We are a service company that equips and maintains packing stations in customers' workshops, and we build our own equipment. At these stations one person lifts boxed machine parts on small wooden skids from the floor to a bench or conveyor, dozens of times a shift. Hoists let the load swing, and people hurt their backs guiding it. We need a floor-standing pneumatic balancing manipulator arm with a pallet fork: the load floats and the operator steers it by hand.

The stations are indoors and dusty, with 7 bar compressed air but no electrical supply. If air fails or a hose tears, the load must stay up. If a load comes off, the empty fork must not fly up. Our fitters must be able to repair the arm on site with catalogue parts.

We need 60 a year, at a middle price. Our trade is steel fabrication and turning. Our milling machine takes 650 mm; longer work goes to a contractor. Our weldments come out within 1 mm.

| Need | Target |
|---|---|
| Load, with skid | 100 kg; static proof load 150 kg |
| Underside of skid deck | from a skid on the floor up to 850 mm |
| Load centre from column axis | 0.9 to 1.8 m, over a 270° arc |
| Turning the load about itself | 150° each way |
| Hand force on a floating load | 30 N at most |
| Run into the ends of travel | 0.7 m/s, no damage |
| Fall of a loaded fork, hose burst | 0.5 m/s at most |
| Stopped arm without air | holds against a 50 N side push at the load |
| Skid | deck 305 mm deep; opening 300 to 500 mm wide, at least 80 mm high |
| Headroom | 3.6 m |
| Floor plate | within a 700 mm circle |
| Mass without load | 450 kg at most |

**Design reasoning**

**Keeping the lifting moment independent of reach**

The load has to travel between 0.9 and 1.8 m from the column and rise from floor to bench, with 30 N of hand force. So gravity must be cancelled everywhere, and the sideways axes must be vertical so that they carry no weight.

A single lifting arm on a slewing column is the simplest layout. At 1.8 m it asks 981 N × 1.8 m = 1.77 kN·m for the load alone, and it can't bring the load inward. I choose a parallelogram of 1,000 mm links, followed by a vertical elbow axis and a 1,000 mm forearm. The parallelogram keeps the elbow upright, so the lift feels the load at 1 m however the elbow stands: 981 N·m. The elbow axis lies 120 mm beyond the links, which gives 2,120 mm of reach when level. Folded to 140°, the load comes in to about 730 mm.

The two link pivots are 180 mm apart. A stop block, pad and strike plate between the links end the travel both ways, at acos(155/180) = 30.6°. The floor ends it sooner at the bottom. The top of the tines runs from 50 mm to 970 mm.

**One pressure for the whole stroke**

The moving steel weighs on the links like about 138 kg at their ends, by my weight estimate. With the load that makes 2.33 kN·m.

An air cylinder under the lower link pushes a bracket 850 mm out and 190 mm below the link's axis. Its rear pin sits 210 mm plumb under the lower pivot. Divided by the cosine of the link angle, the cylinder's lever is 210 mm at level, 210 at the floor and 211 at the top. One pressure therefore balances the full stroke within 0.6 %, or 14 N. With that pin 100 mm further out, the same figure would run from 153 to 268 mm, and the operator would fight the arm.

A 160 mm bore gives 2,011 N per bar, so full load floats at 2,332 / (2,011 × 0.21) = 5.5 bar. The next standard bore, 125 mm, would need 9 bar. The limit regulator is set to 5.7 bar, which leaves about 75 N in hand at level and 65 N at the least, some 13° higher. The links ask 214 mm of the 225 mm stroke.

**Column, slew and arm**

With the arm out, the column carries about 4.1 kN·m. A 160 × 160 × 8 tube in S355 sees some 30 MPa at its hand hole, so strength doesn't settle the size; slope does. Its top leans about 2 mrad, which pulls a 200 kg moving mass sideways with 4 N. A 120 mm tube would more than double that. Six M20 anchors on a 550 mm circle hold the base, at about 5 kN on the worst one, if their depth suits the concrete, which has to be worked out for each floor.

For the slew I weigh two spaced bearings on a post against a four-point slewing ring. The ring is rated 12 kN·m against 5.1 in the proof test, and it leaves the middle open for the supply hose.

The links are 120 × 80 × 4 tube. With the elbow at 90° the load hangs a metre to one side and twists them, so small plates close each tube end over and under its boss. Each link pivot has two 35 × 72 × 17 ball bearings. I estimate 19 kN on the worst one under proof load; the filling-slot type carries 22 kN at rest, a plain one about 15. The 30 mm pins are 42CrMo4: 19 kN over 19 mm from bearing to cheek gives about 150 MPa at the tapped end.

The forearm is 100 × 60 × 5 tube. Its root takes 1.6 kN·m, or 45 MPa. Elbow and swivel each turn on two taper roller bearings, whose spindle hangs on a locknut. The elbow's spindle, 60 mm outside and 40 inside, sees 95 MPa at the lower bearing.

The drop arm steps back 248 mm before it goes down. That puts the load's centre within 11 mm of the swivel axis, so turning the load doesn't swing it round a circle. The handle frame is about 900 mm high, because the fork moves 920 mm and the operator needs a grip at both ends.

**A fork that knows whether it is loaded**

The tines slide on a crossbar, with index holes for centres from 200 to 560 mm. The outer width over the tines is then 250 to 610 mm. With lip and raised treadle they stand 72 mm high.

A lost load is the worst event for a balancer. A paddle senses the load's face, and a treadle along each tine senses weight anywhere from heel to lip. Only when all three are free does a signal select the empty pressure and open an unloading valve at the cylinder, which lets it down to 3.4 bar. That leaves about 80 N of lift. A torn signal tube drops nothing.

**Stopping without electricity**

A blocking valve on the cylinder is held open by the run line, and shuts the air in on a stop or when supply falls under 6.2 bar. An excess-flow valve in the port shuts when air leaves the cylinder at 500 l/min, which limits the fall when the lift hose bursts. It has no bleed, so the load doesn't sink afterwards.

The three vertical axes have disc brakes. Air-applied brakes would let go when they are needed, so disc springs apply them with 880 N, air adds 1,335 N, and air under the piston frees them. At an assumed friction of 0.45 on two pads, the springs alone hold 880 × 2 × 0.45 × 0.166 = 131 N·m at the slew. Polyurethane buffers end slew and elbow travel; a steel dog ends the swivel.

**Making sixty a year**

That number pays for no castings or tooling. The frame is sawn tube and laser-cut plate with turned bosses, welded. Column, head, links and forearm exceed our mill, so they go to a contractor's boring mill, with the elbow and the cylinder mount. It cuts each piece's seats in one clamping after welding, which keeps the axes parallel. Plates are therefore simple profiles, and bosses and housings carry stock for boring.

Our forks stray by 1 mm, so each boss leaves 2 mm a side for shim packs of 1 to 3 mm. The pins are 3 mm short, so their bolts always clamp. Brake cylinders, bearings, valves and buffers are catalogue parts. The lift cylinder has a standard bore, but is ordered with a 225 mm stroke, an M28 × 1.5 rod end and two ports in its rear cover, so we keep a spare.

**Air lines, assembly and service**

The supply climbs behind the column, enters it, and crosses the slew inside the ring. A bundle of air tubes follows the upper link, loops slack under the elbow and winds round the swivel.

Column first, levelled and anchored; then head with ring, links with bearings already pressed in, cylinder, elbow, forearm and drop arm. The drop arm brings its valve box with it. Each brake is fitted as soon as its axis stands; handle frame, fork, control box and hoses follow. A key reaches the ring's inner screws through the column's hand hole. The balance valves sit on one panel behind a locked door; trip and run valves have a box of their own on the drop arm.

**Check against the brief**

- Load 100 kg: not shown yet. 2.41 kN·m given against 2.33 asked is 3 % in hand, and rests on my weights. The moving parts have to be weighed; 0.1 bar more on limit regulator and trip valve would give another 42 N. Proof load: to be tested.
- Height: met, 970 mm.
- Radius: met, 0.73 m to at least 1.98 m at the top of travel. Arc: met, 300°. Turning the load: met, 170° each way.
- Hand force: to be tested. Balance error takes up to 14 N, which leaves 76 N for friction at the cylinder, under 1 % of its force. That is tight, hence low-friction seals. It is 0.04 bar on the piston, which the booster's dead band shares; sideways, the slewing ring may drag at most 30 N × 0.9 m = 27 N·m. Both have to be worked out.
- Ends of travel: missed at the swivel, else to be tested. At 0.7 m/s load and drop arm bring 36 J and the arm a little more; the buffers are rated 95 J at the slew and 55 J at the elbow. The swivel's steel dog and the lift's rubber pad have no energy rating. Steel on steel takes up next to nothing, so the swivel needs a buffer too; its travel has 20° to spare. Dog and brake tongue meet over only 5 mm, too little for a buffer, so its place and the energy that it must take have to be worked out. The pad has to be tested with ½ × 238 × 0.7² = 58 J.
- Hose burst: to be tested. A valve that shuts at 750 l/min would stop a full load at 0.45 m/s, but with less than about 75 kg on it the fork could pass 0.5 m/s first, and empty it could reach 0.7 m/s. So ours shuts at 500 l/min: 0.7 × 500 / 750 = 0.47 m/s when empty, which is close enough to need a test. The price is that a full load can be lowered at no more than 0.3 m/s; the buyer hasn't yet said whether that is fast enough.
- Load staying up: met on paper when the air fails, since the blocking valve shuts; leakage past the piston has to be measured. To be tested when the lift hose tears. Torn right off, its 8 mm bore would pass about 4.2 bar absolute × 50 mm² × 0.2 = 42 l/s, or 2,500 l/min, even at the empty fork's pressure; hose friction may halve that, and it still shuts the excess-flow valve. Through a 2 mm bleed I estimate that the arm would sink at 0.1 m/s until a stop shuts the blocking valve, so the valve has none. It shuts only on air leaving the cylinder, or the first filling would shut it for good; whether it reopens by itself after a false trip, and shuts on a half-torn hose, has to be tested. While it is shut, the blocking valve's manual bleed can't empty the cylinder, so after a tear our fitter props the fork, then fits and fills a new hose before he opens any port of the cylinder.
- Empty fork not flying up: missed on paper. The unloading valve must let out about 2 bar before the fork gathers speed, but 981 N on 138 kg is 7 m/s², or 0.7 m/s after 0.1 s, hardly time for the signal to get from fork to cylinder. The excess-flow valve doesn't slow the rise, since it lets air in freely. The lift needs an oil damper that locks above a set speed; its friction comes out of the 76 N above, so it has to be worked out and tested.
- Side push without air: not shown. 131 / 2.12 = 62 N at the slew and 76 N at the elbow rest on the assumed 0.45. 50 N takes 0.36, but our phenolic laminate has no rated friction, and the springs slacken as it wears. The pads need a rated lining and a wear limit, then a test.
- Skid: met, with 313 mm between heel pads and lips, 250 mm over the tines at the narrowest and 72 mm of height. Headroom: met, 3.23 m with the arm up. Floor plate: met, 625 mm.
- Mass: 395 kg estimated, to be weighed.
- Supply: met, the arm runs from 6.2 bar up, without electricity. Dust: to be tested, since brake discs and treadles lie open.
- Repair with catalogue parts: missed in part. The lift cylinder is a special order, and the brake pads, which wear, are turned by us, so we keep spares of both in stock. Bought pads would mend half of this; unless the buyer accepts a stocked spare, the lift must be laid out anew for a catalogue cylinder, with 250 mm stroke and an M36 × 2 rod end.
- Price: not costed. The boring contractor is the item to watch.

Two weak spots remain. The lift has no mechanical lock, so if someone slowly hoists a load off a stopped fork, I estimate that the fork follows by up to 0.35 m before the treadles free. It needs a rod lock that the run line holds free. And a load under about 230 mm doesn't reach the paddle, so the treadles alone sense it; the paddle must hang lower.

Open points, which the model below doesn't show yet:

- Release waits for these: the lift's oil damper and rod lock, the swivel's buffer, the lower paddle and the rated brake pads.

design.py (build123d, millimetres) builds the pieces and their assembly, and ends with product, the parts list, where each made piece names the folder of its shop programs. Its other words: bodies: what moves as one, the first standing still; joins: how the copies of a body hold; joints: a tree, each at 0 in the pose drawn; stops: copies that meet at the end of a range; loops: pins that close a linkage; followers: pushed along until they touch; springs: their two ends; cables: drawn only; order: each copy with the way it comes from, and how far; show: about six seconds of the product at work; stands: false if it is held, hung or bolted down; mounted: what a wall, door or bench holds; bends: pressed aside as the other moves; carries: the load of its use; yearly: how many are made in a year; spec: the ratings, loads, sizes and flows of such a product; drives: what moves each axis; tools: tool points with their payload. Part 1 of 5:

FILE: design.py
"""Column-mounted pneumatic balancing manipulator, 100 kg, with a pallet fork."""
import math

from build123d import *


BASE_TURN, LIFT, ELBOW_TURN, SWIVEL_TURN = 43, 1.5, 56, -18
SLEW_TURN = 90  # from the middle of its range
SLEW_RANGE, ELBOW_RANGE, SWIVEL_RANGE = 150, 140, 170  # each way from the middle
PAYLOAD_KG, SUPPLY_BAR, LINE_BAR = 100, 7, 6.8
EMPTY_BAR, LIMIT_BAR, REGULATOR_DROP = 3.2, 5.7, 0.5  # the settings of the two balance regulators, and what they need over them
TRIP_BAR, UNLOAD_BAR = LIMIT_BAR + REGULATOR_DROP, EMPTY_BAR + 0.2
HAND_FORCE = 300  # N, against the swivel's stop

# ---- ISO metric threads and screw heads
PITCH = {4: 0.7, 5: 0.8, 6: 1, 8: 1.25, 10: 1.5, 12: 1.75, 16: 2, 20: 2.5}
CORE = {4: 3.3, 5: 4.2, 6: 5, 8: 6.8, 10: 8.5, 12: 10.2, 16: 14}
CLEAR = {4: 4.5, 5: 5.5, 6: 6.6, 8: 9, 10: 11, 12: 13.5, 16: 17.5, 20: 22}
SOCKET_HEAD = {4: (7, 3), 5: (8.5, 4), 6: (10, 5), 8: (13, 6), 10: (16, 8)}  # diameter, key
HEX_HEAD = {8: (13, 5.3), 12: (18, 7.5), 16: (24, 10)}  # across flats, height
NUT = {4: (7, 3.2), 8: (13, 6.8), 20: (30, 18)}
NYLON_COLLAR = {4: (6.6, 5), 8: (12.2, 9.2)}  # ISO 10511: diameter, whole height
SHOULDER, SHOULDER_HEAD, SHOULDER_THREAD, SHOULDER_NECK = 6, (10, 4.5), 9.5, (3.86, 2.4)  # ISO 7379 on M5; the neck has no thread
SUNK_HEAD = {5: 11.2, 8: 17.92, 16: 33.6}  # ISO 10642
DRILL_POINT = 118

# ---- base and column
BASE_R, BASE_T, BASE_CORNER, BASE_DRAIN = 315, 20, 15, 30
ANCHOR_R, LEVELLER_R = 275, 215  # M20 anchors
COLUMN, COLUMN_WALL, COLUMN_CORNER, COLUMN_TOP = 160, 8, 16, 1885  # EN 10219 hollow sections throughout
GUSSET_T, GUSSET_HEEL, GUSSET_TOE, GUSSET_LOW, GUSSET_HIGH, GUSSET_NOSE = 12, 165, 262, 155, 370, 12
COLUMN_DIAGONAL = (COLUMN / 2 - COLUMN_CORNER) * math.sqrt(2) + COLUMN_CORNER
HOSE_HOLE, UNION_D, UNION_PITCH, COLUMN_HOSE_Z, POST_HOSE_Z = 25, 22, 1.5, 1700, 2140  # the supply hose crosses the slew inside the column
HAND_HOLE, HAND_HOLE_Z, KEY_HOLE = 90, 1790, 20  # a key reaches the slewing ring's inner screws through the column and its flange
AIR_PLATE, AIR_PLATE_X, AIR_Z = (150, 90, 6), 10, 1225  # carries the shut-off valve and the filter regulator
SHUT_OFF_AT, FILTER_AT, AIR_SCREW_Y = 42, 122, (-20, 20)  # out from the column's face

# ---- A1, slew
FLANGE_D, FLANGE_T, FLANGE_BORE, FLANGE_PILOT = 260, 25, 80, 3
PILOT_PLAY, LAND_D, LAND_H = 0.1, 200, 1  # each flange centres its ring, and its seat is faced after welding
RING_OD, RING_BORE, RING_RACE, RING_RECESS, RING_H, RING_STEP = 249, 143, 196, 200, 30, 4  # four-point slewing ring
RING_OUTER_PCD, RING_OUTER_N, RING_INNER_PCD, RING_INNER_N, RING_SINK, RING_TAP = 225, 8, 165, 12, 13, 16
NIPPLE_TURN, NIPPLE_Z, GREASE_R, GREASE_D = 255, 13, 91, 3  # drillings lead the grease to the inner ring
DISC_T, SLEW_DISC_BORE = 5, RING_RECESS + 0.5
SLEW_DISC_R, ELBOW_DISC_R, SWIVEL_DISC_R = 180, 110, 105
SLEW_DISC_Z = COLUMN_TOP + FLANGE_T + DISC_T
POST_FLANGE_Z = SLEW_DISC_Z + RING_H + RING_STEP
POST_Z = POST_FLANGE_Z + FLANGE_T

# ---- head
POST_FRONT, POST_BACK, POST_TOP, POST_BEVEL, POST_FRONT_TOP, POST_WALL = -58, 102, 2770, 45, 2150, 8
CHEEK_T, CHEEK_GAP = 12, 120
CHEEK_OUT = CHEEK_GAP / 2 + CHEEK_T
PIVOT_Z, LINK_GAP, CYLINDER_DROP = 2485, 180, 210  # the cylinder's pin lies plumb under the link pins, so one pressure balances the whole travel
HEAD_PINS = [PIVOT_Z, PIVOT_Z + LINK_GAP, PIVOT_Z - CYLINDER_DROP]
POST_COVER, POST_COVER_Z, POST_COVER_SLOT = (2 * CHEEK_OUT, 125, 2), 2188, (26, 95)  # the cylinder's lug swings in the slot
POST_COVER_SCREWS, POST_COVER_TAP = (CHEEK_GAP + CHEEK_T, 96), 11

# ---- A2, parallelogram
LINK_L, LINK_H, LINK_W, LINK_WALL, LINK_CORNER = 1000, 120, 80, 4, 8
PIN_D, PIN_FIT, PIN_END_PLAY, PIN_TAP, LEAD_IN = 30, 0.02, 3, 30, 1
BALL_BORE, BALL_OD, BALL_W, SEAT_TIGHT = 35, 72, 17, 0.025  # ISO 15 bearing BL207, the filling-slot type; all outer rings sit in N7 seats against a shoulder
# A flanged bush is pressed into each inner ring; the two carry the sleeve between them, so that a boss goes in as one piece with its bore in line
BUSH_FLANGE, BUSH_L, BUSH_TIGHT, BUSH_PLAY, SLEEVE_OD, SLEEVE_PLAY = 2.3, 22, 0.015, 0.05, 44, 0.2
FORK_SHIM = (PIN_D + 0.1, 42, 2)  # DIN 988 rings on each side make up what a welded fork strays
BOSS_D, BOSS_L, BOSS_BORE = 90, CHEEK_GAP - 2 * (BUSH_FLANGE + FORK_SHIM[2]), 64
LINK_CAP = (LINK_W - LINK_WALL, (LINK_H - LINK_WALL - BOSS_D) / 2, LINK_WALL)  # closes a link's end over and under its boss, and leads its twist into the boss
CAP_D, CAP_T, CAP_RECESS_D, CAP_FLOOR = 85, 10, 52, 5
PIN_WASHER, PIN_PLATE_T = (17, 50, 3), 8  # ISO 7093 M16
ROD_PIN_X, ROD_PIN_DROP = 850, 190
BRACKET_T, BRACKET_W, BRACKET_TOP, BRACKET_EYE = 12, 80, 90, 35
DOUBLER_T, DOUBLER_END, DOUBLER_TOP, DOUBLER_LOW, DOUBLER_SCREW = 3, 185, 72, (-16, -46), (-205, 40)
DOUBLER_START = ROD_PIN_X - BRACKET_W / 2
LINK_GUARD, LINK_GUARD_Z = (DOUBLER_START - DOUBLER_END, 80, 2), 95  # closes the far side of the gap between the links
STOP_X, STOP_BLOCK, STOP_PAD_T = 465, (65, 60, 15), 10
STOP_STRIKE = (255, 60, 10)  # spreads the pad's force over the upper link
LIFT_RANGE = math.degrees(math.acos((LINK_H + STOP_BLOCK[2] + STOP_PAD_T + STOP_STRIKE[2]) / LINK_GAP))  # the links close on the pad at both ends
LINK_CLIPS, CLIP_SCREW, CLIP_THREAD = (370, 600), 17.5, 4
LINK_CLIP_Z = -10

# ---- lift cylinder, ISO 15552
BORE, STROKE, BARREL_OD, COVER, COVER_T, TIE_SQUARE, TIE_D = 160, 225, 167, 180, 50, 140, 16  # the bore that the rated load needs
BODY_L, ROD_D, NOSE_D, NOSE_L, TAIL_L, ROD_OUT = 180 + STROKE, 40, 65, 50, 6, 80
ROD_THREAD, ROD_PITCH, ROD_THREAD_L = 28, 1.5, 66  # ordered to suit the short rod eye
PORT_D, PORT_DEPTH, BURST_VALVE_L = 26.44, 16, 30  # G3/4
PISTON_T = BODY_L - 2 * COVER_T - STROKE
EYE_L, EYE_D, EYE_W, EYE_BALL_W, EYE_BALL_D, EYE_THREAD_L, JAM_NUT = 70, 78, 22, 25, 47, 29, (41, 14)  # hydraulic rod eye with an ISO 12240 ball GE 35
EYE_SET = 109  # from the rod's shoulder to the eye's centre
EYE_SPIGOT, EYE_TIGHT = 12, 0.03  # each spacer is pressed so far into the ball, whose bore lies within 0.012
MOUNT_REACH, MOUNT_T, LUG_T, LUG_FOOT, LUG_EYE = 128, 15, 20, 140, 62
COVER_AT = MOUNT_REACH + MOUNT_T

# ---- A3, elbow, and A4, swivel; heights from the top of each brake disc
ELBOW_REACH, ELBOW_DISC_Z = 120, -68  # the lower link clears disc and buffer bar by 3 or more at the top of its travel
ELBOW_EAR_Z = -27  # the plates reach down behind the disc for the buffer bar
ELBOW_PLATE = [(-190, -58), (-25, -58), (-25, ELBOW_DISC_Z + ELBOW_EAR_Z), (14, ELBOW_DISC_Z + ELBOW_EAR_Z), (48, -45), (48, 205), (22, 236), (-55, 236), (-190, 111)]
FOREARM_L, FOREARM_H, FOREARM_W, FOREARM_WALL, FOREARM_CORNER, FOREARM_TOP = 1000, 100, 60, 5, 10, -30
FOREARM_CLIPS, COPE_PLAY = (330, 620), 0.2
SWIVEL_DROP = 318
# spindle seat, cup, bearing width, cup width, seal land, seal width, thread pitch, locknut, tab washer with its diameter and tongue: ISO 355, DIN 3760, DIN 981, DIN 5406
ELBOW = dict(seat=60, cup=95, wide=23, cup_wide=17.5, land=70, seal=10, pitch=2, nut=(80, 11), washer=1.5, tabs=86, tongue=8, bore=40, od=120, low=17, high=166, foot=3, cap_pcd=108, disc=ELBOW_DISC_R)
SWIVEL = dict(seat=45, cup=75, wide=20, cup_wide=15.5, land=55, seal=8, pitch=1.5, nut=(65, 10), washer=1.25, tabs=69, tongue=6, bore=25, od=100, low=164, high=294, foot=150, cap_pcd=88, disc=SWIVEL_DISC_R)
CONE_FIT = 0.02  # the cones slide on ground g6 seats, and over the thread
COLLAR_D, COLLAR_T, DISC_PCD, DISC_SCREWS = 100, 10, 88, 6
HUB_D, HUB_END = 80, -152
THREAD_OUT, RELIEF_W, WAIST, TONGUE_DEPTH, KEY_PLAY = 16, 4, 0.5, 2.5, 0.5
KEY_DEPTH = TONGUE_DEPTH + KEY_PLAY
HOOD_FLANGE, HOOD_H, HOOD_WALL, HOOD_TAP, HOOD_ROOM, HOOD_INSET = 5, 23, 2.5, 10, 1.5, 1
CARRIER_WALL, CARRIER_SEAT, SPIGOT_L, CARRIER_SCREW_Z = 5, 91.5, 23, 137
CLAMP_X, CLAMP_PLATE, CLAMP_BOLTS = 855, (100, 96, 8), (76, 72)

# ---- brakes; x runs outward from the pad's axis, z up from the disc
# Disc springs apply them and air behind the piston adds to that; air under the piston frees them
# Each caliper floats: its anvil's heel slides in a window of the fixed plate, which takes the lower pad's drag. The upper pad hangs loose on its screw and drags on the plate's hole
PAD_SEAT, PAD_PLAY, PAD_T, PAD_LIFT, PAD_INSET, PAD_WEB, PAD_FLOAT = 28, 0.2, 10, 0.6, 14, 3.8, 0.75  # PAD_LIFT on each side of the disc
BRAKE_GAP, BRAKE_T, BRAKE_W, BRAKE_BACK, BRAKE_INNER = 3, 15, 62, 54, -28
BRAKE_SHIM = (PAD_SEAT + 0.1, 40, 3)  # the freed caliper lies on these DIN 988 rings, made up after welding until the lower pad has its lift
JAW_W, JAW_FRONT, JAW_TOP, JAW_BOTTOM, JAW_THROAT, JAW_BACK, JAW_CORNER, WINDOW_PLAY = 36, -16, -8, -27, 21, 41, 3, 0.4
TONGUE_W, TONGUE_TIP, ANVIL_TAP = 8, -27, 18
HEEL_X, HEEL_TOP = (JAW_THROAT + JAW_BACK) / 2, BRAKE_GAP + BRAKE_T + BRAKE_SHIM[2]
BRIDGE_W, BRIDGE_T, SPRING_POCKET = 58, 20, (40.6, 11.5)  # 7 or more stays free round the bridge for the plate's 5 mm fillet welds
BRIDGE_TOP, ANVIL_SCREWS = HEEL_TOP + BRIDGE_T, [(HEEL_X, -10), (HEEL_X, 10)]
# ISO 21287 compact cylinder 50 x 10, its rod in
COMPACT, COMPACT_L, COMPACT_HOLES, COMPACT_THROUGH, COMPACT_BORE, COMPACT_STROKE = 65.5, 55, 46.5, 6.8, 50, 10
COMPACT_ROD, COMPACT_FLATS, COMPACT_OUT, COMPACT_TAP, COMPACT_CAP, COMPACT_PORT = 16, 13, 8, 16, 16.4, 9.73  # G1/8
# Five DIN 2093 C 40 springs in series: 1000 N freed, against a pull of 1090 N at the trip pressure, and 880 N on the disc
SPRING_BORE, SPRING_OD, SPRING_T, SPRINGS, SPRING_FORCE, SPRING_SEAT_T = 20.4, 40, 1, 5, 880, 1
BRAKE_FORCE = SPRING_FORCE + round(math.pi * COMPACT_BORE ** 2 / 40 * LINE_BAR)  # N
RAM_PLAY, RAM_LAND, RAM_NECK, RAM_STUD, RAM_RELIEF, RAM_TAP, RAM_FLATS = 0.05, 10, 25, 13, 3, 12, (22, 7)  # the ram runs in the bridge and is clear of the plate
RAM_L = BRIDGE_TOP - COMPACT_OUT - PAD_LIFT - PAD_T
HANGER_T, HANGER_TOP, HANGER_NECK, HANGER_GAP = 12, 18, 160, 74  # one on each side of the slew brake

# ---- end stops
# Polyurethane buffers on a post of their own meet the slew brake's hangers and the forearm's sides.
# The free travel and the degrees that a hard push adds; where a buffer strikes, along and beside the middle plane of what moves; its length, height and force in N; the post's underside and thickness
BUFFER_D, BUFFER_STUD, BUFFER_TAP, BUFFER_FACE = 40, 12, 15, 44
SLEW_STOP = dict(travel=SLEW_RANGE, give=2, reach=212, off=HANGER_GAP / 2 + HANGER_T, long=50, z=14, force=7000, low=-6, thick=40)
ELBOW_STOP = dict(travel=ELBOW_RANGE, give=6, reach=112, off=FOREARM_W / 2, long=40, z=-57, force=5400, low=ELBOW_EAR_Z - 50, thick=50)
SLEW_DOG, BUFFER_BAR, BAR_ROOM = (253, 62, 20), (97, 133, 12), 2  # reach, width, thickness; from, to, thickness; round the elbow's disc
# A dog under the swivel's disc meets the tongue of its brake: where its face starts and how long it is, its root and its thickness
DOG_TOP, DOG_BACK, DOG_NEAR, DOG_LONG, DOG_ROOT, DOG_T = -DISC_T - 1, 6, SWIVEL_DISC_R - PAD_INSET + TONGUE_TIP - 2, 7, 34, 15

# ---- drop arm and handles; y runs toward the load, z up from the swivel's disc
DROP, DROP_WALL, DROP_CORNER, DROP_OFFSET, DROP_SLOPE, KNEE_Z, FOOT_Z = 60, 4, 8, 248, 21, -198, -1430
SLOPE_L = DROP_OFFSET / math.cos(math.radians(DROP_SLOPE))
SHIN_Z = KNEE_Z - DROP_OFFSET * math.tan(math.radians(DROP_SLOPE))
MITRE = (90 - DROP_SLOPE) / 2
TOOL_FLANGE_D, TOOL_FLANGE_T, TOOL_PATTERN, TOOL_VENT = 125, 10, (84, 52), 20
HANDLE_Y, HANDLE_X, HANDLE_LOW, HANDLE_HIGH, HANDLE_D, HANDLE_WALL, HANDLE_BEND = -435, 190, -1385, -515, 22, 2, 50
RAIL_X, RAIL_INSET, RAIL_D, RAIL_WALL, RAIL_BEND, RAIL_END = 152, 36, 16, 2.5, 32, 52
SPINE, SPINE_WALL, SPINE_OVER = 25, 2.5, 16
SPINE_SLEEVE = (CLEAR[6], 10, SPINE)  # the screws clamp through these
RAIL_LUG_T, RAIL_LUG_RIM, RAIL_LUG_PLAY, WRAP_AT, WRAP_L = 6, 6, 0.4, 78, 38
SPINE_WRAPS, SPINE_WRAP_T = (-660, -1025), 1.5
SPINE_COVER_D, SPINE_COVER_T, SPINE_COVER_Z = 50, 3, HANDLE_HIGH - 8  # over the loops' upper welds
STAY_T, STAY_H, STAY_Z, STAY_SCREWS, STAY_TAP = 12, 60, (-897, -1362), (-22, 22), 18
STATION_W, STATION_D, GUARD_T = 56, 62, 2
BUTTON_D, BUTTON_PITCH, BUTTON_TRAVEL, BEZEL_H = 22, 38, 3, 8
STOP_BUTTON, MUSHROOM = 1, (30, 9)  # the second button from below on each station is a latching stop
STATIONS = [dict(high=130, z=-732, back=-408, buttons=3, proud=6), dict(high=104, z=-1122, back=-385, buttons=2, proud=12)]  # the upper buttons lie sunk in their bezels
SENSOR_PLATE, SENSOR_Y, SENSOR_Z = (85, 40, 6), -225, -1345
SENSOR_FREE, SENSOR_OVER, SENSOR_STEM = 12, 3, 30  # the paddle springs out past the heel pads when no load is there
DROP_CLIP, SENSOR_CLIPS, SENSOR_TUBE_Y = 925, (430, 235), 10

# ---- fork
STUB_L, STUB_HOLE, STUB_CLIP, FOOT_PLATE = 104, 25, (8, 30), (70, 70, 8)
BAR_L, BAR_H, BAR_D, BAR_WALL, BAR_CORNER = 660, 70, 40, 4, 8  # EN 10305-5 precision tube, within 0.3
BAR_TOP = FOOT_Z - 2 * TOOL_FLANGE_T - STUB_L - FOOT_PLATE[2]
INDEX_X, INDEX_D = range(100, 281, 30), 9  # the pin finds them with the knob loose and the slider tipped
PLUG_T, END_STOP, END_SCREWS = 10, (50, 80, 8), 34
TINE_X, SLIDER_L, SLIDER_H, SLIDER_D, SLIDER_WALL, SLIDER_PLAY = 160, 64, 80, 50, 4.5, 0.1
SLIDER_STOCK, SLIDER_CORNER, SLIDER_INSIDE = 5, 11, 7.5  # the tube's wall before its bore is milled to the crossbar, and the corners
SLIDER_Y = BAR_D / 2 + SLIDER_PLAY + SLIDER_WALL - SLIDER_D / 2 - DROP_OFFSET
SLIDER_Z = BAR_TOP + SLIDER_PLAY + SLIDER_WALL - SLIDER_H / 2
TINE, TINE_WALL, TINE_HEEL, TINE_TIP, TINE_BEVEL, TINE_CAP_T = 50, 3, -286, 140, 45, 4
TINE_LIP, TINE_LIP_Y = (36, 10, 12), 155  # keeps the load from sliding off
TINE_NOSE = (66, 47, 4)  # closes the bevel; its weld is dressed round
TINE_TOP = SLIDER_Z - SLIDER_H / 2
KNOB_BOSS, PLUNGER_BOSS, KNOB_STUD, KNOB_TURNS = (44, 44, 10), (44, 28, 15), 30, 13
PLUNGER_THREAD, PLUNGER_PITCH, PLUNGER_PIN, PLUNGER_TRAVEL = 19, 1.5, 6, 6
HEEL_PLATE, HEEL_PAD, HEEL_SCREWS = (40, 95, 10), (40, 50, 10), 26
TINE_GUSSET, TINE_GUSSET_SNIPE = (68, 45, 10), 12  # braces the slider against tine and heel plate: its height at the slider, at the heel plate, and its thickness
# A treadle beside each tine stands proud from heel to lip; a load anywhere along it presses it flush, onto a plunger valve
TREADLE_Y, TREADLE_T, TREADLE_BAR, TREADLE_HUB, TREADLE_KEEPER, TREADLE_HOLE = -255, 8, 14, 12, 330, 6.2
TREADLE_RISE, TREADLE_OVER, TREADLE_WASHER, TREADLE_SHOULDER = 1.4, 0.3, (6.4, 12, 1.6), 10  # degrees each way from flush
TREADLE_BOSS_D, TREADLE_TAP = 12, 12  # welded through both walls of the tine and dressed flush
WEIGHT_VALVE, WEIGHT_Y, WEIGHT_Z, WEIGHT_SCREWS = (30, 32, 16), -90, -34, [(0, -10), (0, 10)]
WEIGHT_PIN, WEIGHT_STEM, WEIGHT_FREE, WEIGHT_OVER = 8, 18, 5, 1
CARTON, CARTON_Y, SKID_DECK, SKID_RUNNER = (500, 305, 470), -163, 28, (28, 88)
STRAP_X, STRAP_W, STRAP_T = 112, 12, 0.8

# ---- boxes
SHEET_T, BEND_R, CORNER_GAP = 1.5, 1.5, 0.2
BOX, BOX_X, BOX_Z, BOX_STANDOFF, STRIKE = (205, 416, 76), 37.5, 2535, 20, (14, 18, 3)
BOX_SCREWS = [(x, y) for x in (-72.5, 42.5) for y in (-170, 177)]
DOOR_D, DOOR_GAP, DOOR_OPEN, LOCKS, HINGES = 17.5, 1, 180, [(-64.5, 130), (-64.5, -115)], (150, -150)
LOCK_D, LOCK_FLAT, LOCK_PLAY, LOCK_L, LOCK_CAM, LOCK_PLATE = 19, 16, 0.2, 25, 35, (28, 28, 3)
HINGE_D, HINGE_L, HINGE_PIN, HINGE_PLAY = 10, 50, 6, 0.2  # a headed pin, driven in last, keeps the door from being lifted off
PANEL, PANEL_T = (170, 390), 6
REGULATORS, SELECTOR_AT, BOOSTER_AT, TRIM_AT = [(-5, 124), (-5, 30)], (-67, 77), (-13, -27), (-67, -90)
BOOSTER_SIZE, MANIFOLD_SIZE, CHECK_SIZE, TRIM_SIZE, BOOSTER_IN, MANIFOLD_OUT = (64, 64, 50), (30, 60, 50), (30, 30, 50), (40, 40, 35), -12, 6
JOINER_D, JOINER_L, JOINER_GAP = 16, 10, 8  # units that stand close are plugged port to port
MANIFOLD_AT = (BOOSTER_AT[0] + (BOOSTER_SIZE[0] + MANIFOLD_SIZE[0]) / 2 + JOINER_GAP, BOOSTER_AT[1] + BOOSTER_IN - MANIFOLD_OUT)
DISTRIBUTOR, BRAKE_DISTRIBUTOR_AT, BRAKE_VALVE_AT, TOOL_DISTRIBUTOR_AT = (20, 88, 35), (74, 120), (74, 20), (44, 0)
RESERVOIR_SIZE, RESERVOIR_AT, RECEIVER_SIZE, RECEIVER_AT, TANK_WALL, TANK_FOOT = (50, 70), (-12, -140), (64, 120), (-76, -7), 2.5, (6, 30, 4)  # 0.1 and 0.3 litres
GAUGE_D, GAUGE_Y, BUNDLE_Y, LIFT_HOSE_Y, LINE_Y, LINE_SCREWS, WALL_Z, BRAKE_TUBE_X = 40, -145, 135, -15, -125, 30, 38, 80
VENT_X, VENT_Z = -20, 58
VALVE_BOX, VALVE_BOX_Y, VALVE_LIP, SADDLE, SADDLE_Y, SADDLE_SCREWS = (250, 190, 110), -128, 22, (180, 30, 8), (-75, 60), 150
SADDLE_BAR, SADDLE_BOLTS = (84, 16, 8), 68  # two bars clamp the saddles to the drop arm's slope
COVER_SCREW_Y, COVER_SCREW_Z, PILOT_VALVES = 70, 13, [(72, 0), (102, 0)]  # the trip valve and the run valve
BUNDLE_D, SLEEVE_D, LIFT_HOSE_D = 18, 12, 12

UP, DOWN = (Align.CENTER, Align.CENTER, Align.MIN), (Align.CENTER, Align.CENTER, Align.MAX)
X, Y, Z = Vector(1, 0, 0), Vector(0, 1, 0), Vector(0, 0, 1)


def circle_points(radius, count, start=0):
    return [(radius * math.cos(a), radius * math.sin(a)) for a in (math.radians(start + 360 * k / count) for k in range(count))]


def corners(width, length):
    return [(x * width / 2, y * length / 2) for x in (-1, 1) for y in (-1, 1)]


SLEW_BOLTS = circle_points(RING_OUTER_PCD / 2, RING_OUTER_N, 180 / RING_OUTER_N)
RING_SCREWS = circle_points(RING_INNER_PCD / 2, RING_INNER_N)
KEY_HOLES = circle_points(RING_INNER_PCD / 2, 4, 45)[2:]  # inside the column's corners, across from the hand hole
GREASE_WAY = X.rotate(Axis.Z, NIPPLE_TURN)
DISC_HOLES = circle_points(DISC_PCD / 2, DISC_SCREWS)
TOOL_BOLTS = corners(*TOOL_PATTERN)
LEVELLERS = circle_points(LEVELLER_R, 4)
TIE_RODS = corners(TIE_SQUARE, TIE_SQUARE)
COMPACT_SCREWS = corners(COMPACT_HOLES, COMPACT_HOLES)
CHEEK_BOX_HOLES = [(BOX_X + x, BOX_Z + y) for x, y in BOX_SCREWS]


# ---------------------------------------------------------------- features that many pieces share
def peg(at, along, d, length, mode=Mode.ADD):
    with Locations(Plane(origin=at, z_dir=along)):
        Cylinder(d / 2, length, align=UP, mode=mode)


def hole(at, along, d, depth):
    peg(at, along, d, depth, Mode.SUBTRACT)


def drill_depth(size, thread):
    return math.ceil(thread + 2.5 * PITCH[size])


def blind_thread(at, along, size, depth):
    deep, r = drill_depth(size, depth), CORE[size] / 2
    hole(at, along, size, depth)
    hole(at, along, 2 * r, deep)
    with Locations(Plane(origin=Vector(at) + Vector(along) * deep, z_dir=along)):
        Cone(r, 0, r / math.tan(math.radians(DRILL_POINT / 2)), align=UP, mode=Mode.SUBTRACT)


def through(points, d):
    with Locations(*points):
        Hole(d / 2)


def countersunk(points, size, top):
    with Locations(*[(x, y, top) for x, y in points]):
        CounterSinkHole(CLEAR[size] / 2, SUNK_HEAD[size] / 2, counter_sink_angle=90)


def chamfered(profile):
    """A closed profile of (radius, height) points; a third number chamfers that corner."""
    points = []
    for before, here, after in zip(profile[-1:] + profile[:-1], profile, profile[1:] + profile[:1]):
        if len(here) == 2:
            points.append(here)
            continue
        for other in (before, after):
            share = here[2] / math.dist(here[:2], other[:2])
            points.append((here[0] + (other[0] - here[0]) * share, here[1] + (other[1] - here[1]) * share))
    return points


def half_section(profile):
    with BuildSketch(Plane.XZ) as section:
        with BuildLine():
            Polyline(*chamfered(profile), close=True)
        make_face()
    return section.sketch


def turned(profile):
    with BuildPart() as piece:
        revolve(half_section(profile), Axis.Z)
    return piece.part


def ring_profile(bore, outside, length, edge=0.5):
    return [(bore / 2, 0, edge), (outside / 2, 0, edge), (outside / 2, length, edge), (bore / 2, length, edge)]


def outline(points, radius=0):
    with BuildSketch() as shape:
        with BuildLine():
            Polyline(*points, close=True)
        make_face()
        if radius:
            fillet(shape.vertices(), radius)
    return shape.sketch


def flat(size, holes=(), d=0, radius=2):
    """A rectangular plate about the z axis."""
    with BuildPart() as plate:
        with BuildSketch():
            RectangleRounded(*size[:2], radius) if radius else Rectangle(*size[:2])
        extrude(amount=size[2])
        if holes:
            through(holes, d)
    return plate.part


def box_tube(width, height, wall, corner, length, start=0, end=0):
    """A hollow section along z, width along x; its ends may be mitred about y."""
    spare = width * bool(start or end)
    with BuildPart() as tube:
        with BuildSketch(Plane.XY.offset(-spare)):
            RectangleRounded(width, height, corner)
            RectangleRounded(width - 2 * wall, height - 2 * wall, corner - wall, mode=Mode.SUBTRACT)
        extrude(amount=length + 2 * spare)
        if spare:
            for z, angle, keep in ((0, start, Keep.TOP), (length, end, Keep.BOTTOM)):
                split(bisect_by=Plane((0, 0, z), z_dir=(-math.sin(math.radians(angle)), 0, math.cos(math.radians(angle)))), keep=keep)
    return tube.part


SIDES = {"right": X, "top": Y, "left": -X, "bottom": -Y}


def tray(width, length, legs, holes=(), thick=SHEET_T, radius=BEND_R):
    """Folded sheet: a floor on z = 0 with a wall on each side named in legs. holes: (side or "floor", place along x or y, height or y, diameter)."""
    out = radius + thick
    span = {name: (width, length)[name in ("left", "right")] for name in SIDES}
    flat_x, flat_y = width - 2 * out * ("left" in legs), length - 2 * out * ("top" in legs)
    with BuildPart() as sheet:
        Box(flat_x, flat_y, thick, align=UP)
        for name, high in legs.items():
            way, edge = SIDES[name], (width + length - span[name]) / 2
            run = flat_y if name in ("left", "right") else flat_x
            across = Plane((0, 0, 0), x_dir=way, z_dir=way.cross(Z))
            with BuildSketch(across):
                with Locations((edge - out, out)):
                    Circle(out)
                    Circle(radius, mode=Mode.SUBTRACT)
                    Rectangle(out, out, align=(Align.MIN, Align.MAX), mode=Mode.INTERSECT)
            extrude(amount=run / 2, both=True)
            with BuildSketch(across):
                with Locations((edge, out)):
                    Rectangle(thick, high - out, align=(Align.MAX, Align.MIN))
            extrude(amount=run / 2 + (radius - CORNER_GAP) * (len(legs) == 4), both=True)  # the walls close the corners
        for name, u, v, d in holes:
            if name == "floor":
                hole((u, v, 0), Z, d, thick)
            else:
                hole(SIDES[name] * ((width + length - span[name]) / 2) + (Y if name in ("left", "right") else X) * u + Z * v, -SIDES[name], d, thick)
    return sheet.part


# ---------------------------------------------------------------- base and column
def make_base_plate():
    with BuildPart() as plate:
        extrude(outline(circle_points(BASE_R, 6), BASE_CORNER), BASE_T)
        through(circle_points(ANCHOR_R, 6), CLEAR[20])
        through(LEVELLERS, 16)
        Hole(BASE_DRAIN / 2)
    return plate.part


def make_column():
    with BuildPart() as column:
        add(box_tube(COLUMN, COLUMN, COLUMN_WALL, COLUMN_CORNER, COLUMN_TOP - BASE_T))
        hole((COLUMN / 2, 0, COLUMN_HOSE_Z - BASE_T), -X, UNION_D, COLUMN_WALL)
        hole((0, COLUMN / 2, HAND_HOLE_Z - BASE_T), -Y, HAND_HOLE, COLUMN_WALL)
    return column.part


def make_gusset():
    with BuildPart() as gusset:
        extrude(outline([(GUSSET_HEEL, 0), (GUSSET_TOE, 0), (COLUMN_DIAGONAL + GUSSET_NOSE, GUSSET_HIGH), (COLUMN_DIAGONAL, GUSSET_HIGH), (COLUMN_DIAGONAL, GUSSET_LOW)]), GUSSET_T)
    return gusset.part


def column_flange_profile(stock=0):
    """The spigot centres the disc and the outer ring. stock is left on the seat for facing."""
    spigot, top = (RING_RECESS - PILOT_PLAY) / 2, FLANGE_T + DISC_T + FLANGE_PILOT - 0.5
    return [(FLANGE_BORE / 2, 0, 1.5), (FLANGE_D / 2, 0, 1.5), (FLANGE_D / 2, FLANGE_T + stock, 1.5 + stock), (spigot, FLANGE_T + stock), (spigot, top, LEAD_IN), (FLANGE_BORE / 2, top, 1.5)]


def make_column_flange():
    with BuildPart() as flange:
        add(turned(column_flange_profile()))
        through(SLEW_BOLTS, CLEAR[12])
        through(KEY_HOLES, KEY_HOLE)
    return flange.part


AIR_SCREWS = [(x, y) for x in (SHUT_OFF_AT, FILTER_AT) for y in AIR_SCREW_Y]
AIR_HOLES = [(x - AIR_PLATE[0] / 2, y) for x, y in AIR_SCREWS]


def make_air_plate():
    return flat(AIR_PLATE, AIR_HOLES, CLEAR[5])


def make_slew_disc():
    with BuildPart() as disc:
        Cylinder(SLEW_DISC_R, DISC_T, align=UP)
        Hole(SLEW_DISC_BORE / 2)
        through(SLEW_BOLTS, CLEAR[12])
    return disc.part


# ---------------------------------------------------------------- head
def post_flange_profile(stock=0):
    """The inner ring sits on a raised land. stock is left on it for facing."""
    pilot = (RING_BORE - PILOT_PLAY) / 2
    return [(FLANGE_BORE / 2, -FLANGE_PILOT, 1.5), (pilot, -FLANGE_PILOT, LEAD_IN), (pilot, -stock), (LAND_D / 2, -stock), (LAND_D / 2, LAND_H),
            (FLANGE_D / 2, LAND_H, 1.5), (FLANGE_D / 2, FLANGE_T, 1.5), (FLANGE_BORE / 2, FLANGE_T, 1.5)]


NIPPLE_AT, NIPPLE_TAP, GREASE_L = GREASE_WAY * (FLANGE_D / 2) + Z * NIPPLE_Z, 8, FLANGE_D / 2 - GREASE_R + 2


def make_post_flange():
    with BuildPart() as flange:
        add(turned(post_flange_profile()))
        for x, y in RING_SCREWS:
            blind_thread((x, y, 0), Z, 10, RING_TAP)
        hole(NIPPLE_AT, -GREASE_WAY, 6, NIPPLE_TAP)
        hole(NIPPLE_AT, -GREASE_WAY, CORE[6], GREASE_L)
        hole(GREASE_WAY * GREASE_R, Z, GREASE_D, NIPPLE_Z)
    return flange.part


CHEEK_EDGE_HOLES = [(POST_FRONT, POST_COVER_Z + s * POST_COVER_SCREWS[1] / 2, CHEEK_T / 2) for s in (-1, 1)]


def make_head_cheek():
    with BuildPart() as cheek:
        extrude(outline([(POST_FRONT, POST_Z), (POST_BACK, POST_Z), (POST_BACK, POST_TOP), (POST_FRONT + POST_BEVEL, POST_TOP), (POST_FRONT, POST_TOP - POST_BEVEL)]), CHEEK_T)
        through([(0, z) for z in HEAD_PINS], PIN_D)
        through(CHEEK_BOX_HOLES, 8)  # the control box fits either side
        for place in CHEEK_EDGE_HOLES:
            blind_thread(place, X, 6, POST_COVER_TAP)
    return cheek.part


def make_post_cover():
    with BuildPart() as cover:
        add(flat(POST_COVER, corners(*POST_COVER_SCREWS), CLEAR[6]))
        with BuildSketch():
            with Locations((0, POST_COVER[1] / 2)):
                RectangleRounded(POST_COVER_SLOT[0], 2 * POST_COVER_SLOT[1], 4)
        extrude(amount=POST_COVER[2], mode=Mode.SUBTRACT)
    return cover.part


POST_BACK_H, POST_FRONT_H, ROOF_L = POST_TOP - POST_Z, POST_FRONT_TOP - POST_Z, POST_BACK - POST_WALL - POST_FRONT - POST_BEVEL


def make_post_back():
    return flat((CHEEK_GAP, POST_BACK_H, POST_WALL), [(0, POST_HOSE_Z - POST_Z - POST_BACK_H / 2)], HOSE_HOLE, 0)


def make_post_front():
    return flat((CHEEK_GAP, POST_FRONT_H, POST_WALL), radius=0)


def make_post_roof():
    return flat((ROOF_L, CHEEK_GAP, POST_WALL), radius=0)


def make_brake_hanger():
    """Heights from the slew disc. It laps the flange's top and rim, and its outer end is what the buffer meets."""
    flange, near, far = POST_Z - SLEW_DISC_Z, SLEW_STOP["reach"] - BUFFER_D / 2, SLEW_STOP["reach"] + BUFFER_D / 2
    low, high = SLEW_STOP["z"] - BUFFER_D / 2, SLEW_STOP["z"] + BUFFER_D / 2
    rim = math.sqrt(FLANGE_D ** 2 - HANGER_GAP ** 2) / 2
    with BuildPart() as hanger:
        extrude(outline([(POST_BACK, flange), (rim, flange), (rim, BRAKE_GAP), (near, BRAKE_GAP), (near, low), (far, low), (far, high),
                         (HANGER_NECK, high), (rim + HANGER_T, flange + HANGER_TOP), (POST_BACK, flange + HANGER_TOP)]), HANGER_T)
    return hanger.part


# ---------------------------------------------------------------- links and pivots
def link_tube():
    """Along z from the head's pivot; x is its height. Both ends are coped for the bosses."""
    with BuildPart() as tube:
        add(box_tube(LINK_H, LINK_W, LINK_WALL, LINK_CORNER, LINK_L))
        for z in (0, LINK_L):
            hole((0, -LINK_W / 2, z), Y, BOSS_D, LINK_W)
    return tube.part


LOWER_LINK_HOLES = [((DOUBLER_SCREW[1], s * LINK_W / 2, -DOUBLER_SCREW[0]), Y * -s) for s in (-1, 1)]


def make_lower_link():
    with BuildPart() as tube:
        add(link_tube())
        for place, inward in LOWER_LINK_HOLES:
            hole(place, inward, 8, LINK_WALL)
    return tube.part


UPPER_LINK_HOLES = [(LINK_CLIP_Z - CLIP_SCREW, -LINK_W / 2, z) for z in LINK_CLIPS]


def make_upper_link():
    with BuildPart() as tube:
        add(link_tube())
        for at in UPPER_LINK_HOLES:
            hole(at, Y, CLIP_THREAD, LINK_WALL)
    return tube.part


def boss_profile(stock=0):
    inner, seat = BOSS_L / 2 - BALL_W, (BALL_OD - SEAT_TIGHT) / 2 - stock
    half = [(BOSS_BORE / 2, inner), (seat, inner), (seat, BOSS_L / 2, 0.8 + stock), (BOSS_D / 2, BOSS_L / 2, 1)]
    return [(p[0], -p[1], *p[2:]) for p in half] + half[::-1]


def make_link_boss():
    return turned(boss_profile())


def make_link_cap():
    """Its lower edge stands on the boss."""
    with BuildPart() as cap:
        with BuildSketch() as shape:
            Rectangle(*LINK_CAP[:2], align=(Align.CENTER, Align.MIN))
            fillet(shape.vertices().group_by(Axis.Y)[-1], LINK_CORNER - LINK_WALL / 2)
        extrude(amount=LINK_CAP[2])
    return cap.part


def pin_profile(length, stock=0):
    r = (PIN_D - PIN_FIT) / 2 + stock
    return [(0, -length / 2), (r, -length / 2, LEAD_IN + stock), (r, length / 2, LEAD_IN + stock), (0, length / 2)]


def pin(length):
    with BuildPart() as shaft:
        add(turned(pin_profile(length)))
        for s in (-1, 1):
            blind_thread((0, 0, s * length / 2), Z * -s, 16, PIN_TAP)
    return shaft.part


def bush_profile(flange, spigot, tight):
    """The spigot stands up from z = 0."""
    bore, seat = (PIN_D + BUSH_PLAY) / 2, (BALL_BORE + tight) / 2
    return [(bore, -flange, LEAD_IN), (SLEEVE_OD / 2, -flange, LEAD_IN), (SLEEVE_OD / 2, 0), (seat, 0), (seat, spigot, LEAD_IN), (bore, spigot, 0.5)]


PIVOT_PIN_L, ROD_PIN_L = 2 * CHEEK_OUT - PIN_END_PLAY, LINK_W + 2 * BRACKET_T - PIN_END_PLAY
BEARING_SLEEVE = ring_profile(BALL_BORE + SLEEVE_PLAY, SLEEVE_OD, BOSS_L - 2 * BALL_W)
BEARING_BUSH, EYE_SPACER = bush_profile(BUSH_FLANGE, BUSH_L, BUSH_TIGHT), bush_profile((LINK_W - EYE_BALL_W) / 2 - FORK_SHIM[2], EYE_SPIGOT, EYE_TIGHT)
PIVOT_CAP = [(CLEAR[16] / 2, 0), (CAP_D / 2, 0, 0.5), (CAP_D / 2, CAP_T, 2), (CAP_RECESS_D / 2, CAP_T, 0.5), (CAP_RECESS_D / 2, CAP_FLOOR), (CLEAR[16] / 2, CAP_FLOOR)]
PIN_PLATE = ring_profile(CLEAR[16], PIN_WASHER[1], PIN_PLATE_T, 1)


def make_pivot_pin():
    return pin(PIVOT_PIN_L)


def make_rod_pin():
    return pin(ROD_PIN_L)


def make_bearing_sleeve():
    return turned(BEARING_SLEEVE)


def make_bearing_bush():
    return turned(BEARING_BUSH)


def make_eye_spacer():
    return turned(EYE_SPACER)


def make_pivot_cap():
    return turned(PIVOT_CAP)


def make_pin_plate():
    return turned(PIN_PLATE)


BRACKET_CLIP = (12, -95)


def make_rod_bracket():
    """About the point of the link's axis that lies over the rod pin."""
    with BuildPart() as bracket:
        with BuildSketch() as shape:
            add(outline([(-BRACKET_EYE, -ROD_PIN_DROP - BRACKET_EYE), (BRACKET_EYE, -ROD_PIN_DROP - BRACKET_EYE), (BRACKET_W / 2, -LINK_H / 2), (BRACKET_W / 2, BRACKET_TOP), (-BRACKET_W / 2, BRACKET_TOP), (-BRACKET_W / 2, -LINK_H / 2)]))
            fillet(shape.vertices().group_by(Axis.Y)[0], BRACKET_T)
        extrude(amount=BRACKET_T)
        through([(0, -ROD_PIN_DROP)], PIN_D)
        through([BRACKET_CLIP], CLIP_THREAD)
    return bracket.part


def make_link_doubler():
    with BuildPart() as doubler:
        extrude(outline([(-DOUBLER_START, DOUBLER_LOW[0]), (-DOUBLER_END, DOUBLER_LOW[1]), (-DOUBLER_END, DOUBLER_TOP), (-DOUBLER_START, DOUBLER_TOP)]), DOUBLER_T)
        through([DOUBLER_SCREW], CLEAR[8])
    return doubler.part


def make_link_guard():
    return flat(LINK_GUARD, radius=6)


def make_stop_block():
    return flat(STOP_BLOCK)


def make_stop_pad():
    return flat((*STOP_BLOCK[:2], STOP_PAD_T), radius=4)


def make_stop_strike():
    return flat(STOP_STRIKE)


def make_mount_plate():
    with BuildPart() as plate:
        add(flat((COVER, COVER, MOUNT_T), radius=20))
        countersunk(TIE_RODS, 16, MOUNT_T)
        Hole(NOSE_D / 2 + 0.25)  # ISO 15552 rear spigot
    return plate.part


def make_mount_lug():
    with BuildPart() as lug:
        with BuildSketch():
            add(outline([(-MOUNT_REACH, -LUG_FOOT / 2), (0, -LUG_EYE), (0, LUG_EYE), (-MOUNT_REACH, LUG_FOOT / 2)]))
            Circle(LUG_EYE)
        extrude(amount=LUG_T)
        Hole(BOSS_D / 2 + COPE_PLAY)
    return lug.part


# ---------------------------------------------------------------- elbow, forearm and swivel
def make_elbow_plate():
    with BuildPart() as plate:
        extrude(outline(ELBOW_PLATE, 8), CHEEK_T)
        through([(0, 0), (0, LINK_GAP)], PIN_D)
    return plate.part


def housing_profile(j, stock=0):
    """Two cups back to back against a middle shoulder; the seal sits in the lower mouth. stock is left in the seats for boring."""
    seat, web, r = (j["cup"] - SEAT_TIGHT) / 2 - stock, j["cup"] / 2 - 5, j["od"] / 2
    foot = [(seat, j["foot"], 1 + stock), (r, j["foot"], 1)]
    if j is SWIVEL:  # a spigot for the brake carrier
        spigot, end = (CARRIER_SEAT - 0.1) / 2, j["foot"] - SPIGOT_L
        foot = [(seat, j["foot"] + 1 + stock), (seat + 1 + stock, j["foot"]), (seat + 1 + stock, end), (spigot, end, 1), (spigot, j["foot"]), (r, j["foot"], 0.5)]
    return [(web, j["low"] + j["wide"]), (seat, j["low"] + j["wide"]), *foot, (r, j["high"], 1), (seat, j["high"], 1 + stock), (seat, j["high"] - j["wide"]), (web, j["high"] - j["wide"])]


def hood_screws(j):
    return circle_points(j["cap_pcd"] / 2, 3, 60)


CARRIER_SCREWS = [Vector(x, y, 0) for x, y in circle_points(1, 4, 45)]


def housing(j):
    with BuildPart() as body:
        add(turned(housing_profile(j)))
        for x, y in hood_screws(j):
            blind_thread((x, y, j["high"]), -Z, 5, HOOD_TAP)
        if j is SWIVEL:
            for way in CARRIER_SCREWS:
                hole(Z * CARRIER_SCREW_Z, way, 6, j["od"])
    return body.part


def make_elbow_housing():
    return housing(ELBOW)


def make_swivel_housing():
    return housing(SWIVEL)


def spindle_waist(j):
    """Relieved between the two seats, so that the lower cone passes."""
    seat, low, high = (j["seat"] - CONE_FIT) / 2, j["low"] + j["wide"] + 2, j["high"] - j["wide"] - 2
    return [(seat, low), (seat - WAIST, low + 4 * WAIST), (seat - WAIST, high - 4 * WAIST), (seat, high)]


def spindle_profile(j, stock=0):
    """With stock on the seats for grinding, it is the contour before waist and thread relief are cut."""
    bore, seat, top, under = j["bore"] / 2, (j["seat"] - CONE_FIT) / 2, j["high"] + THREAD_OUT, -DISC_T - COLLAR_T
    foot = [(bore, HUB_END), (HUB_D / 2, HUB_END, 3), (HUB_D / 2, under)] if j is ELBOW else [(bore, under)]
    root, neck = j["seat"] / 2 - 0.75 * j["pitch"], j["high"] - 1
    groove = [(seat + stock, neck - RELIEF_W + 1), (seat, neck - 1)] if stock else [*spindle_waist(j), (seat, neck - RELIEF_W), (root, neck - RELIEF_W), (root, neck), (seat, neck)]
    return [*foot, (COLLAR_D / 2, under, 0.5), (COLLAR_D / 2, -DISC_T, 0.5), (j["land"] / 2, -DISC_T), (j["land"] / 2, j["low"] - 2), (j["land"] / 2 - 0.8, j["low"]), (seat + stock, j["low"]), *groove, (seat, top, 1.5), (bore, top)]


def spindle(j):
    with BuildPart() as shaft:
        add(turned(spindle_profile(j)))
        for x, y in DISC_HOLES:
            hole((x, y, -DISC_T), -Z, 5, COLLAR_T)
        with BuildSketch(Plane.YZ.offset(j["seat"] / 2 - KEY_DEPTH)):  # takes the tongue of the DIN 5406 washer
            with Locations((0, j["high"] + THREAD_OUT)):
                SlotCenterToCenter(2 * THREAD_OUT, j["tongue"] + KEY_PLAY, rotation=90)
        extrude(amount=KEY_DEPTH, mode=Mode.SUBTRACT)
    return shaft.part


def make_elbow_spindle():
    return spindle(ELBOW)


def make_swivel_spindle():
    return spindle(SWIVEL)


def hood_profile(j):
    room, r = j["tabs"] / 2 + HOOD_ROOM, j["od"] / 2 - HOOD_INSET
    return [(0, HOOD_H - HOOD_WALL), (room, HOOD_H - HOOD_WALL), (room, -2), (j["cup"] / 2 - 0.1, -2, 0.5), (j["cup"] / 2 - 0.1, 0), (r, 0, 0.5), (r, HOOD_FLANGE, 0.5), (room + HOOD_WALL, HOOD_FLANGE), (room + HOOD_WALL, HOOD_H, 2), (0, HOOD_H)]


def hood(j):
    with BuildPart() as cap:
        add(turned(hood_profile(j)))
        through(hood_screws(j), CLEAR[5])
    return cap.part


def make_elbow_hood():
    return hood(ELBOW)


def make_swivel_hood():
    return hood(SWIVEL)

def brake_disc(j):
    with BuildPart() as disc:
        Cylinder(j["disc"], DISC_T, align=UP)
        Hole(j["land"] / 2 + 0.2)
        countersunk(DISC_HOLES, 5, DISC_T)
    return disc.part


def make_elbow_disc():
    return brake_disc(ELBOW)


def make_swivel_disc():
    return brake_disc(SWIVEL)


FOREARM_ENDS = (math.sqrt(HUB_D ** 2 - FOREARM_W ** 2) / 2, FOREARM_L - math.sqrt(SWIVEL["od"] ** 2 - FOREARM_W ** 2) / 2)
FOREARM_START, FOREARM_END = math.ceil(FOREARM_ENDS[0]) + 2, math.floor(FOREARM_ENDS[1]) - 1  # the cope's horns are left blunt
FOREARM_COPES = [(0, HUB_D + COPE_PLAY), (FOREARM_L, SWIVEL["od"] + COPE_PLAY)]
FOREARM_HOLES = [(-CLIP_SCREW, FOREARM_W / 2, z) for z in FOREARM_CLIPS]


def make_forearm():
    """Along z from the elbow's axis; x is its height."""
    with BuildPart() as tube:
        with Locations((0, 0, FOREARM_START)):
            add(box_tube(FOREARM_H, FOREARM_W, FOREARM_WALL, FOREARM_CORNER, FOREARM_END - FOREARM_START))
        for z, d in FOREARM_COPES:
            hole((-FOREARM_H / 2, 0, z), X, d, FOREARM_H)
        for at in FOREARM_HOLES:
            hole(at, -Y, CLIP_THREAD, FOREARM_WALL)
    return tube.part


def make_clamp_plate():
    with BuildPart() as plate:
        add(flat(CLAMP_PLATE, corners(*CLAMP_BOLTS), CLEAR[8], 6))
        through([(0, 0)], CLIP_THREAD)
    return plate.part


def carrier_profile():
    r, top = SWIVEL["od"] / 2, SWIVEL["foot"]
    bore, seat, floor = r - CARRIER_WALL, CARRIER_SEAT / 2, top - SPIGOT_L - 1
    return [(bore, BRAKE_GAP), (r, BRAKE_GAP), (r, top), (seat, top, 0.5), (seat, floor), (bore, floor)]


def make_brake_carrier():
    with BuildPart() as sleeve:
        add(turned(carrier_profile()))
        for way in CARRIER_SCREWS:
            hole(Z * CARRIER_SCREW_Z, way, CLEAR[6], SWIVEL["od"])
    return sleeve.part


# ---------------------------------------------------------------- brakes
def brake_plate(width, disc_r, seat_d=0):
    pad_r = disc_r - PAD_INSET
    inner = math.ceil(math.sqrt(seat_d ** 2 - width ** 2) / 2) + 1 - pad_r if seat_d else BRAKE_INNER
    with BuildPart() as plate:
        with BuildSketch():
            with Locations((inner, 0)):
                Rectangle(BRAKE_BACK - inner, width, align=(Align.MIN, Align.CENTER))
            if seat_d:
                with Locations((-pad_r, 0)):
                    Circle(seat_d / 2, mode=Mode.SUBTRACT)
            with Locations((HEEL_X, 0)):
                RectangleRounded(JAW_BACK - JAW_THROAT + WINDOW_PLAY, JAW_W + WINDOW_PLAY, JAW_CORNER, mode=Mode.SUBTRACT)
        extrude(amount=BRAKE_T)
        Hole(PAD_SEAT / 2)
    return plate.part


def make_slew_brake_plate():
    return brake_plate(HANGER_GAP, SLEW_DISC_R)


def make_elbow_brake_plate():
    return brake_plate(BRAKE_W, ELBOW_DISC_R, ELBOW["od"])


def make_swivel_brake_plate():
    return brake_plate(BRAKE_W, SWIVEL_DISC_R, SWIVEL["od"])


TONGUE_ROOT, PAD_SEAT_Z, PAD_D = 5.5, -DISC_T - PAD_LIFT - PAD_T, PAD_SEAT - PAD_PLAY
ANVIL = [(x, s * y) for s in (-1, 1) for x, y in [(TONGUE_TIP, TONGUE_W / 2), (JAW_FRONT, TONGUE_W / 2), (JAW_FRONT, JAW_W / 2), (JAW_BACK, JAW_W / 2)][::-s]]


def heel_section():
    with BuildSketch() as section:
        with Locations((HEEL_X, 0)):
            RectangleRounded(JAW_BACK - JAW_THROAT, JAW_W, JAW_CORNER)
    return section.sketch


def make_brake_anvil():
    with BuildPart() as anvil:
        with BuildSketch(Plane.XY.offset(JAW_BOTTOM)) as jaw:
            add(outline(ANVIL))
            fillet([v for v in jaw.vertices() if abs(v.X - JAW_FRONT) < 0.1 and abs(v.Y) < TONGUE_W], TONGUE_ROOT)
            fillet(jaw.vertices().group_by(Axis.X)[-1], JAW_CORNER)
        extrude(amount=JAW_TOP - JAW_BOTTOM)
        with BuildSketch(Plane.XY.offset(JAW_TOP)):
            add(heel_section())
        extrude(amount=HEEL_TOP - JAW_TOP)
        hole((0, 0, PAD_SEAT_Z), Z, PAD_SEAT, PAD_T)
        through([(0, 0)], 5)
        for x, y in ANVIL_SCREWS:
            blind_thread((x, y, HEEL_TOP), -Z, 8, ANVIL_TAP)
    return anvil.part


def make_caliper_bridge():
    with BuildPart() as bridge:
        with BuildSketch():
            with Locations((-BRIDGE_W / 2, 0)):
                RectangleRounded(BRIDGE_W / 2 + JAW_BACK + 2, BRIDGE_W, 5, align=(Align.MIN, Align.CENTER))
        extrude(amount=BRIDGE_T)
        Hole(PAD_SEAT / 2)
        hole((0, 0, BRIDGE_T), -Z, *SPRING_POCKET)
        through(COMPACT_SCREWS, 6)
        countersunk(ANVIL_SCREWS, 8, BRIDGE_T)
    return bridge.part


RAM_D, RAM_ROOT = PAD_SEAT - RAM_PLAY, 10 - 1.5 * PITCH[10]
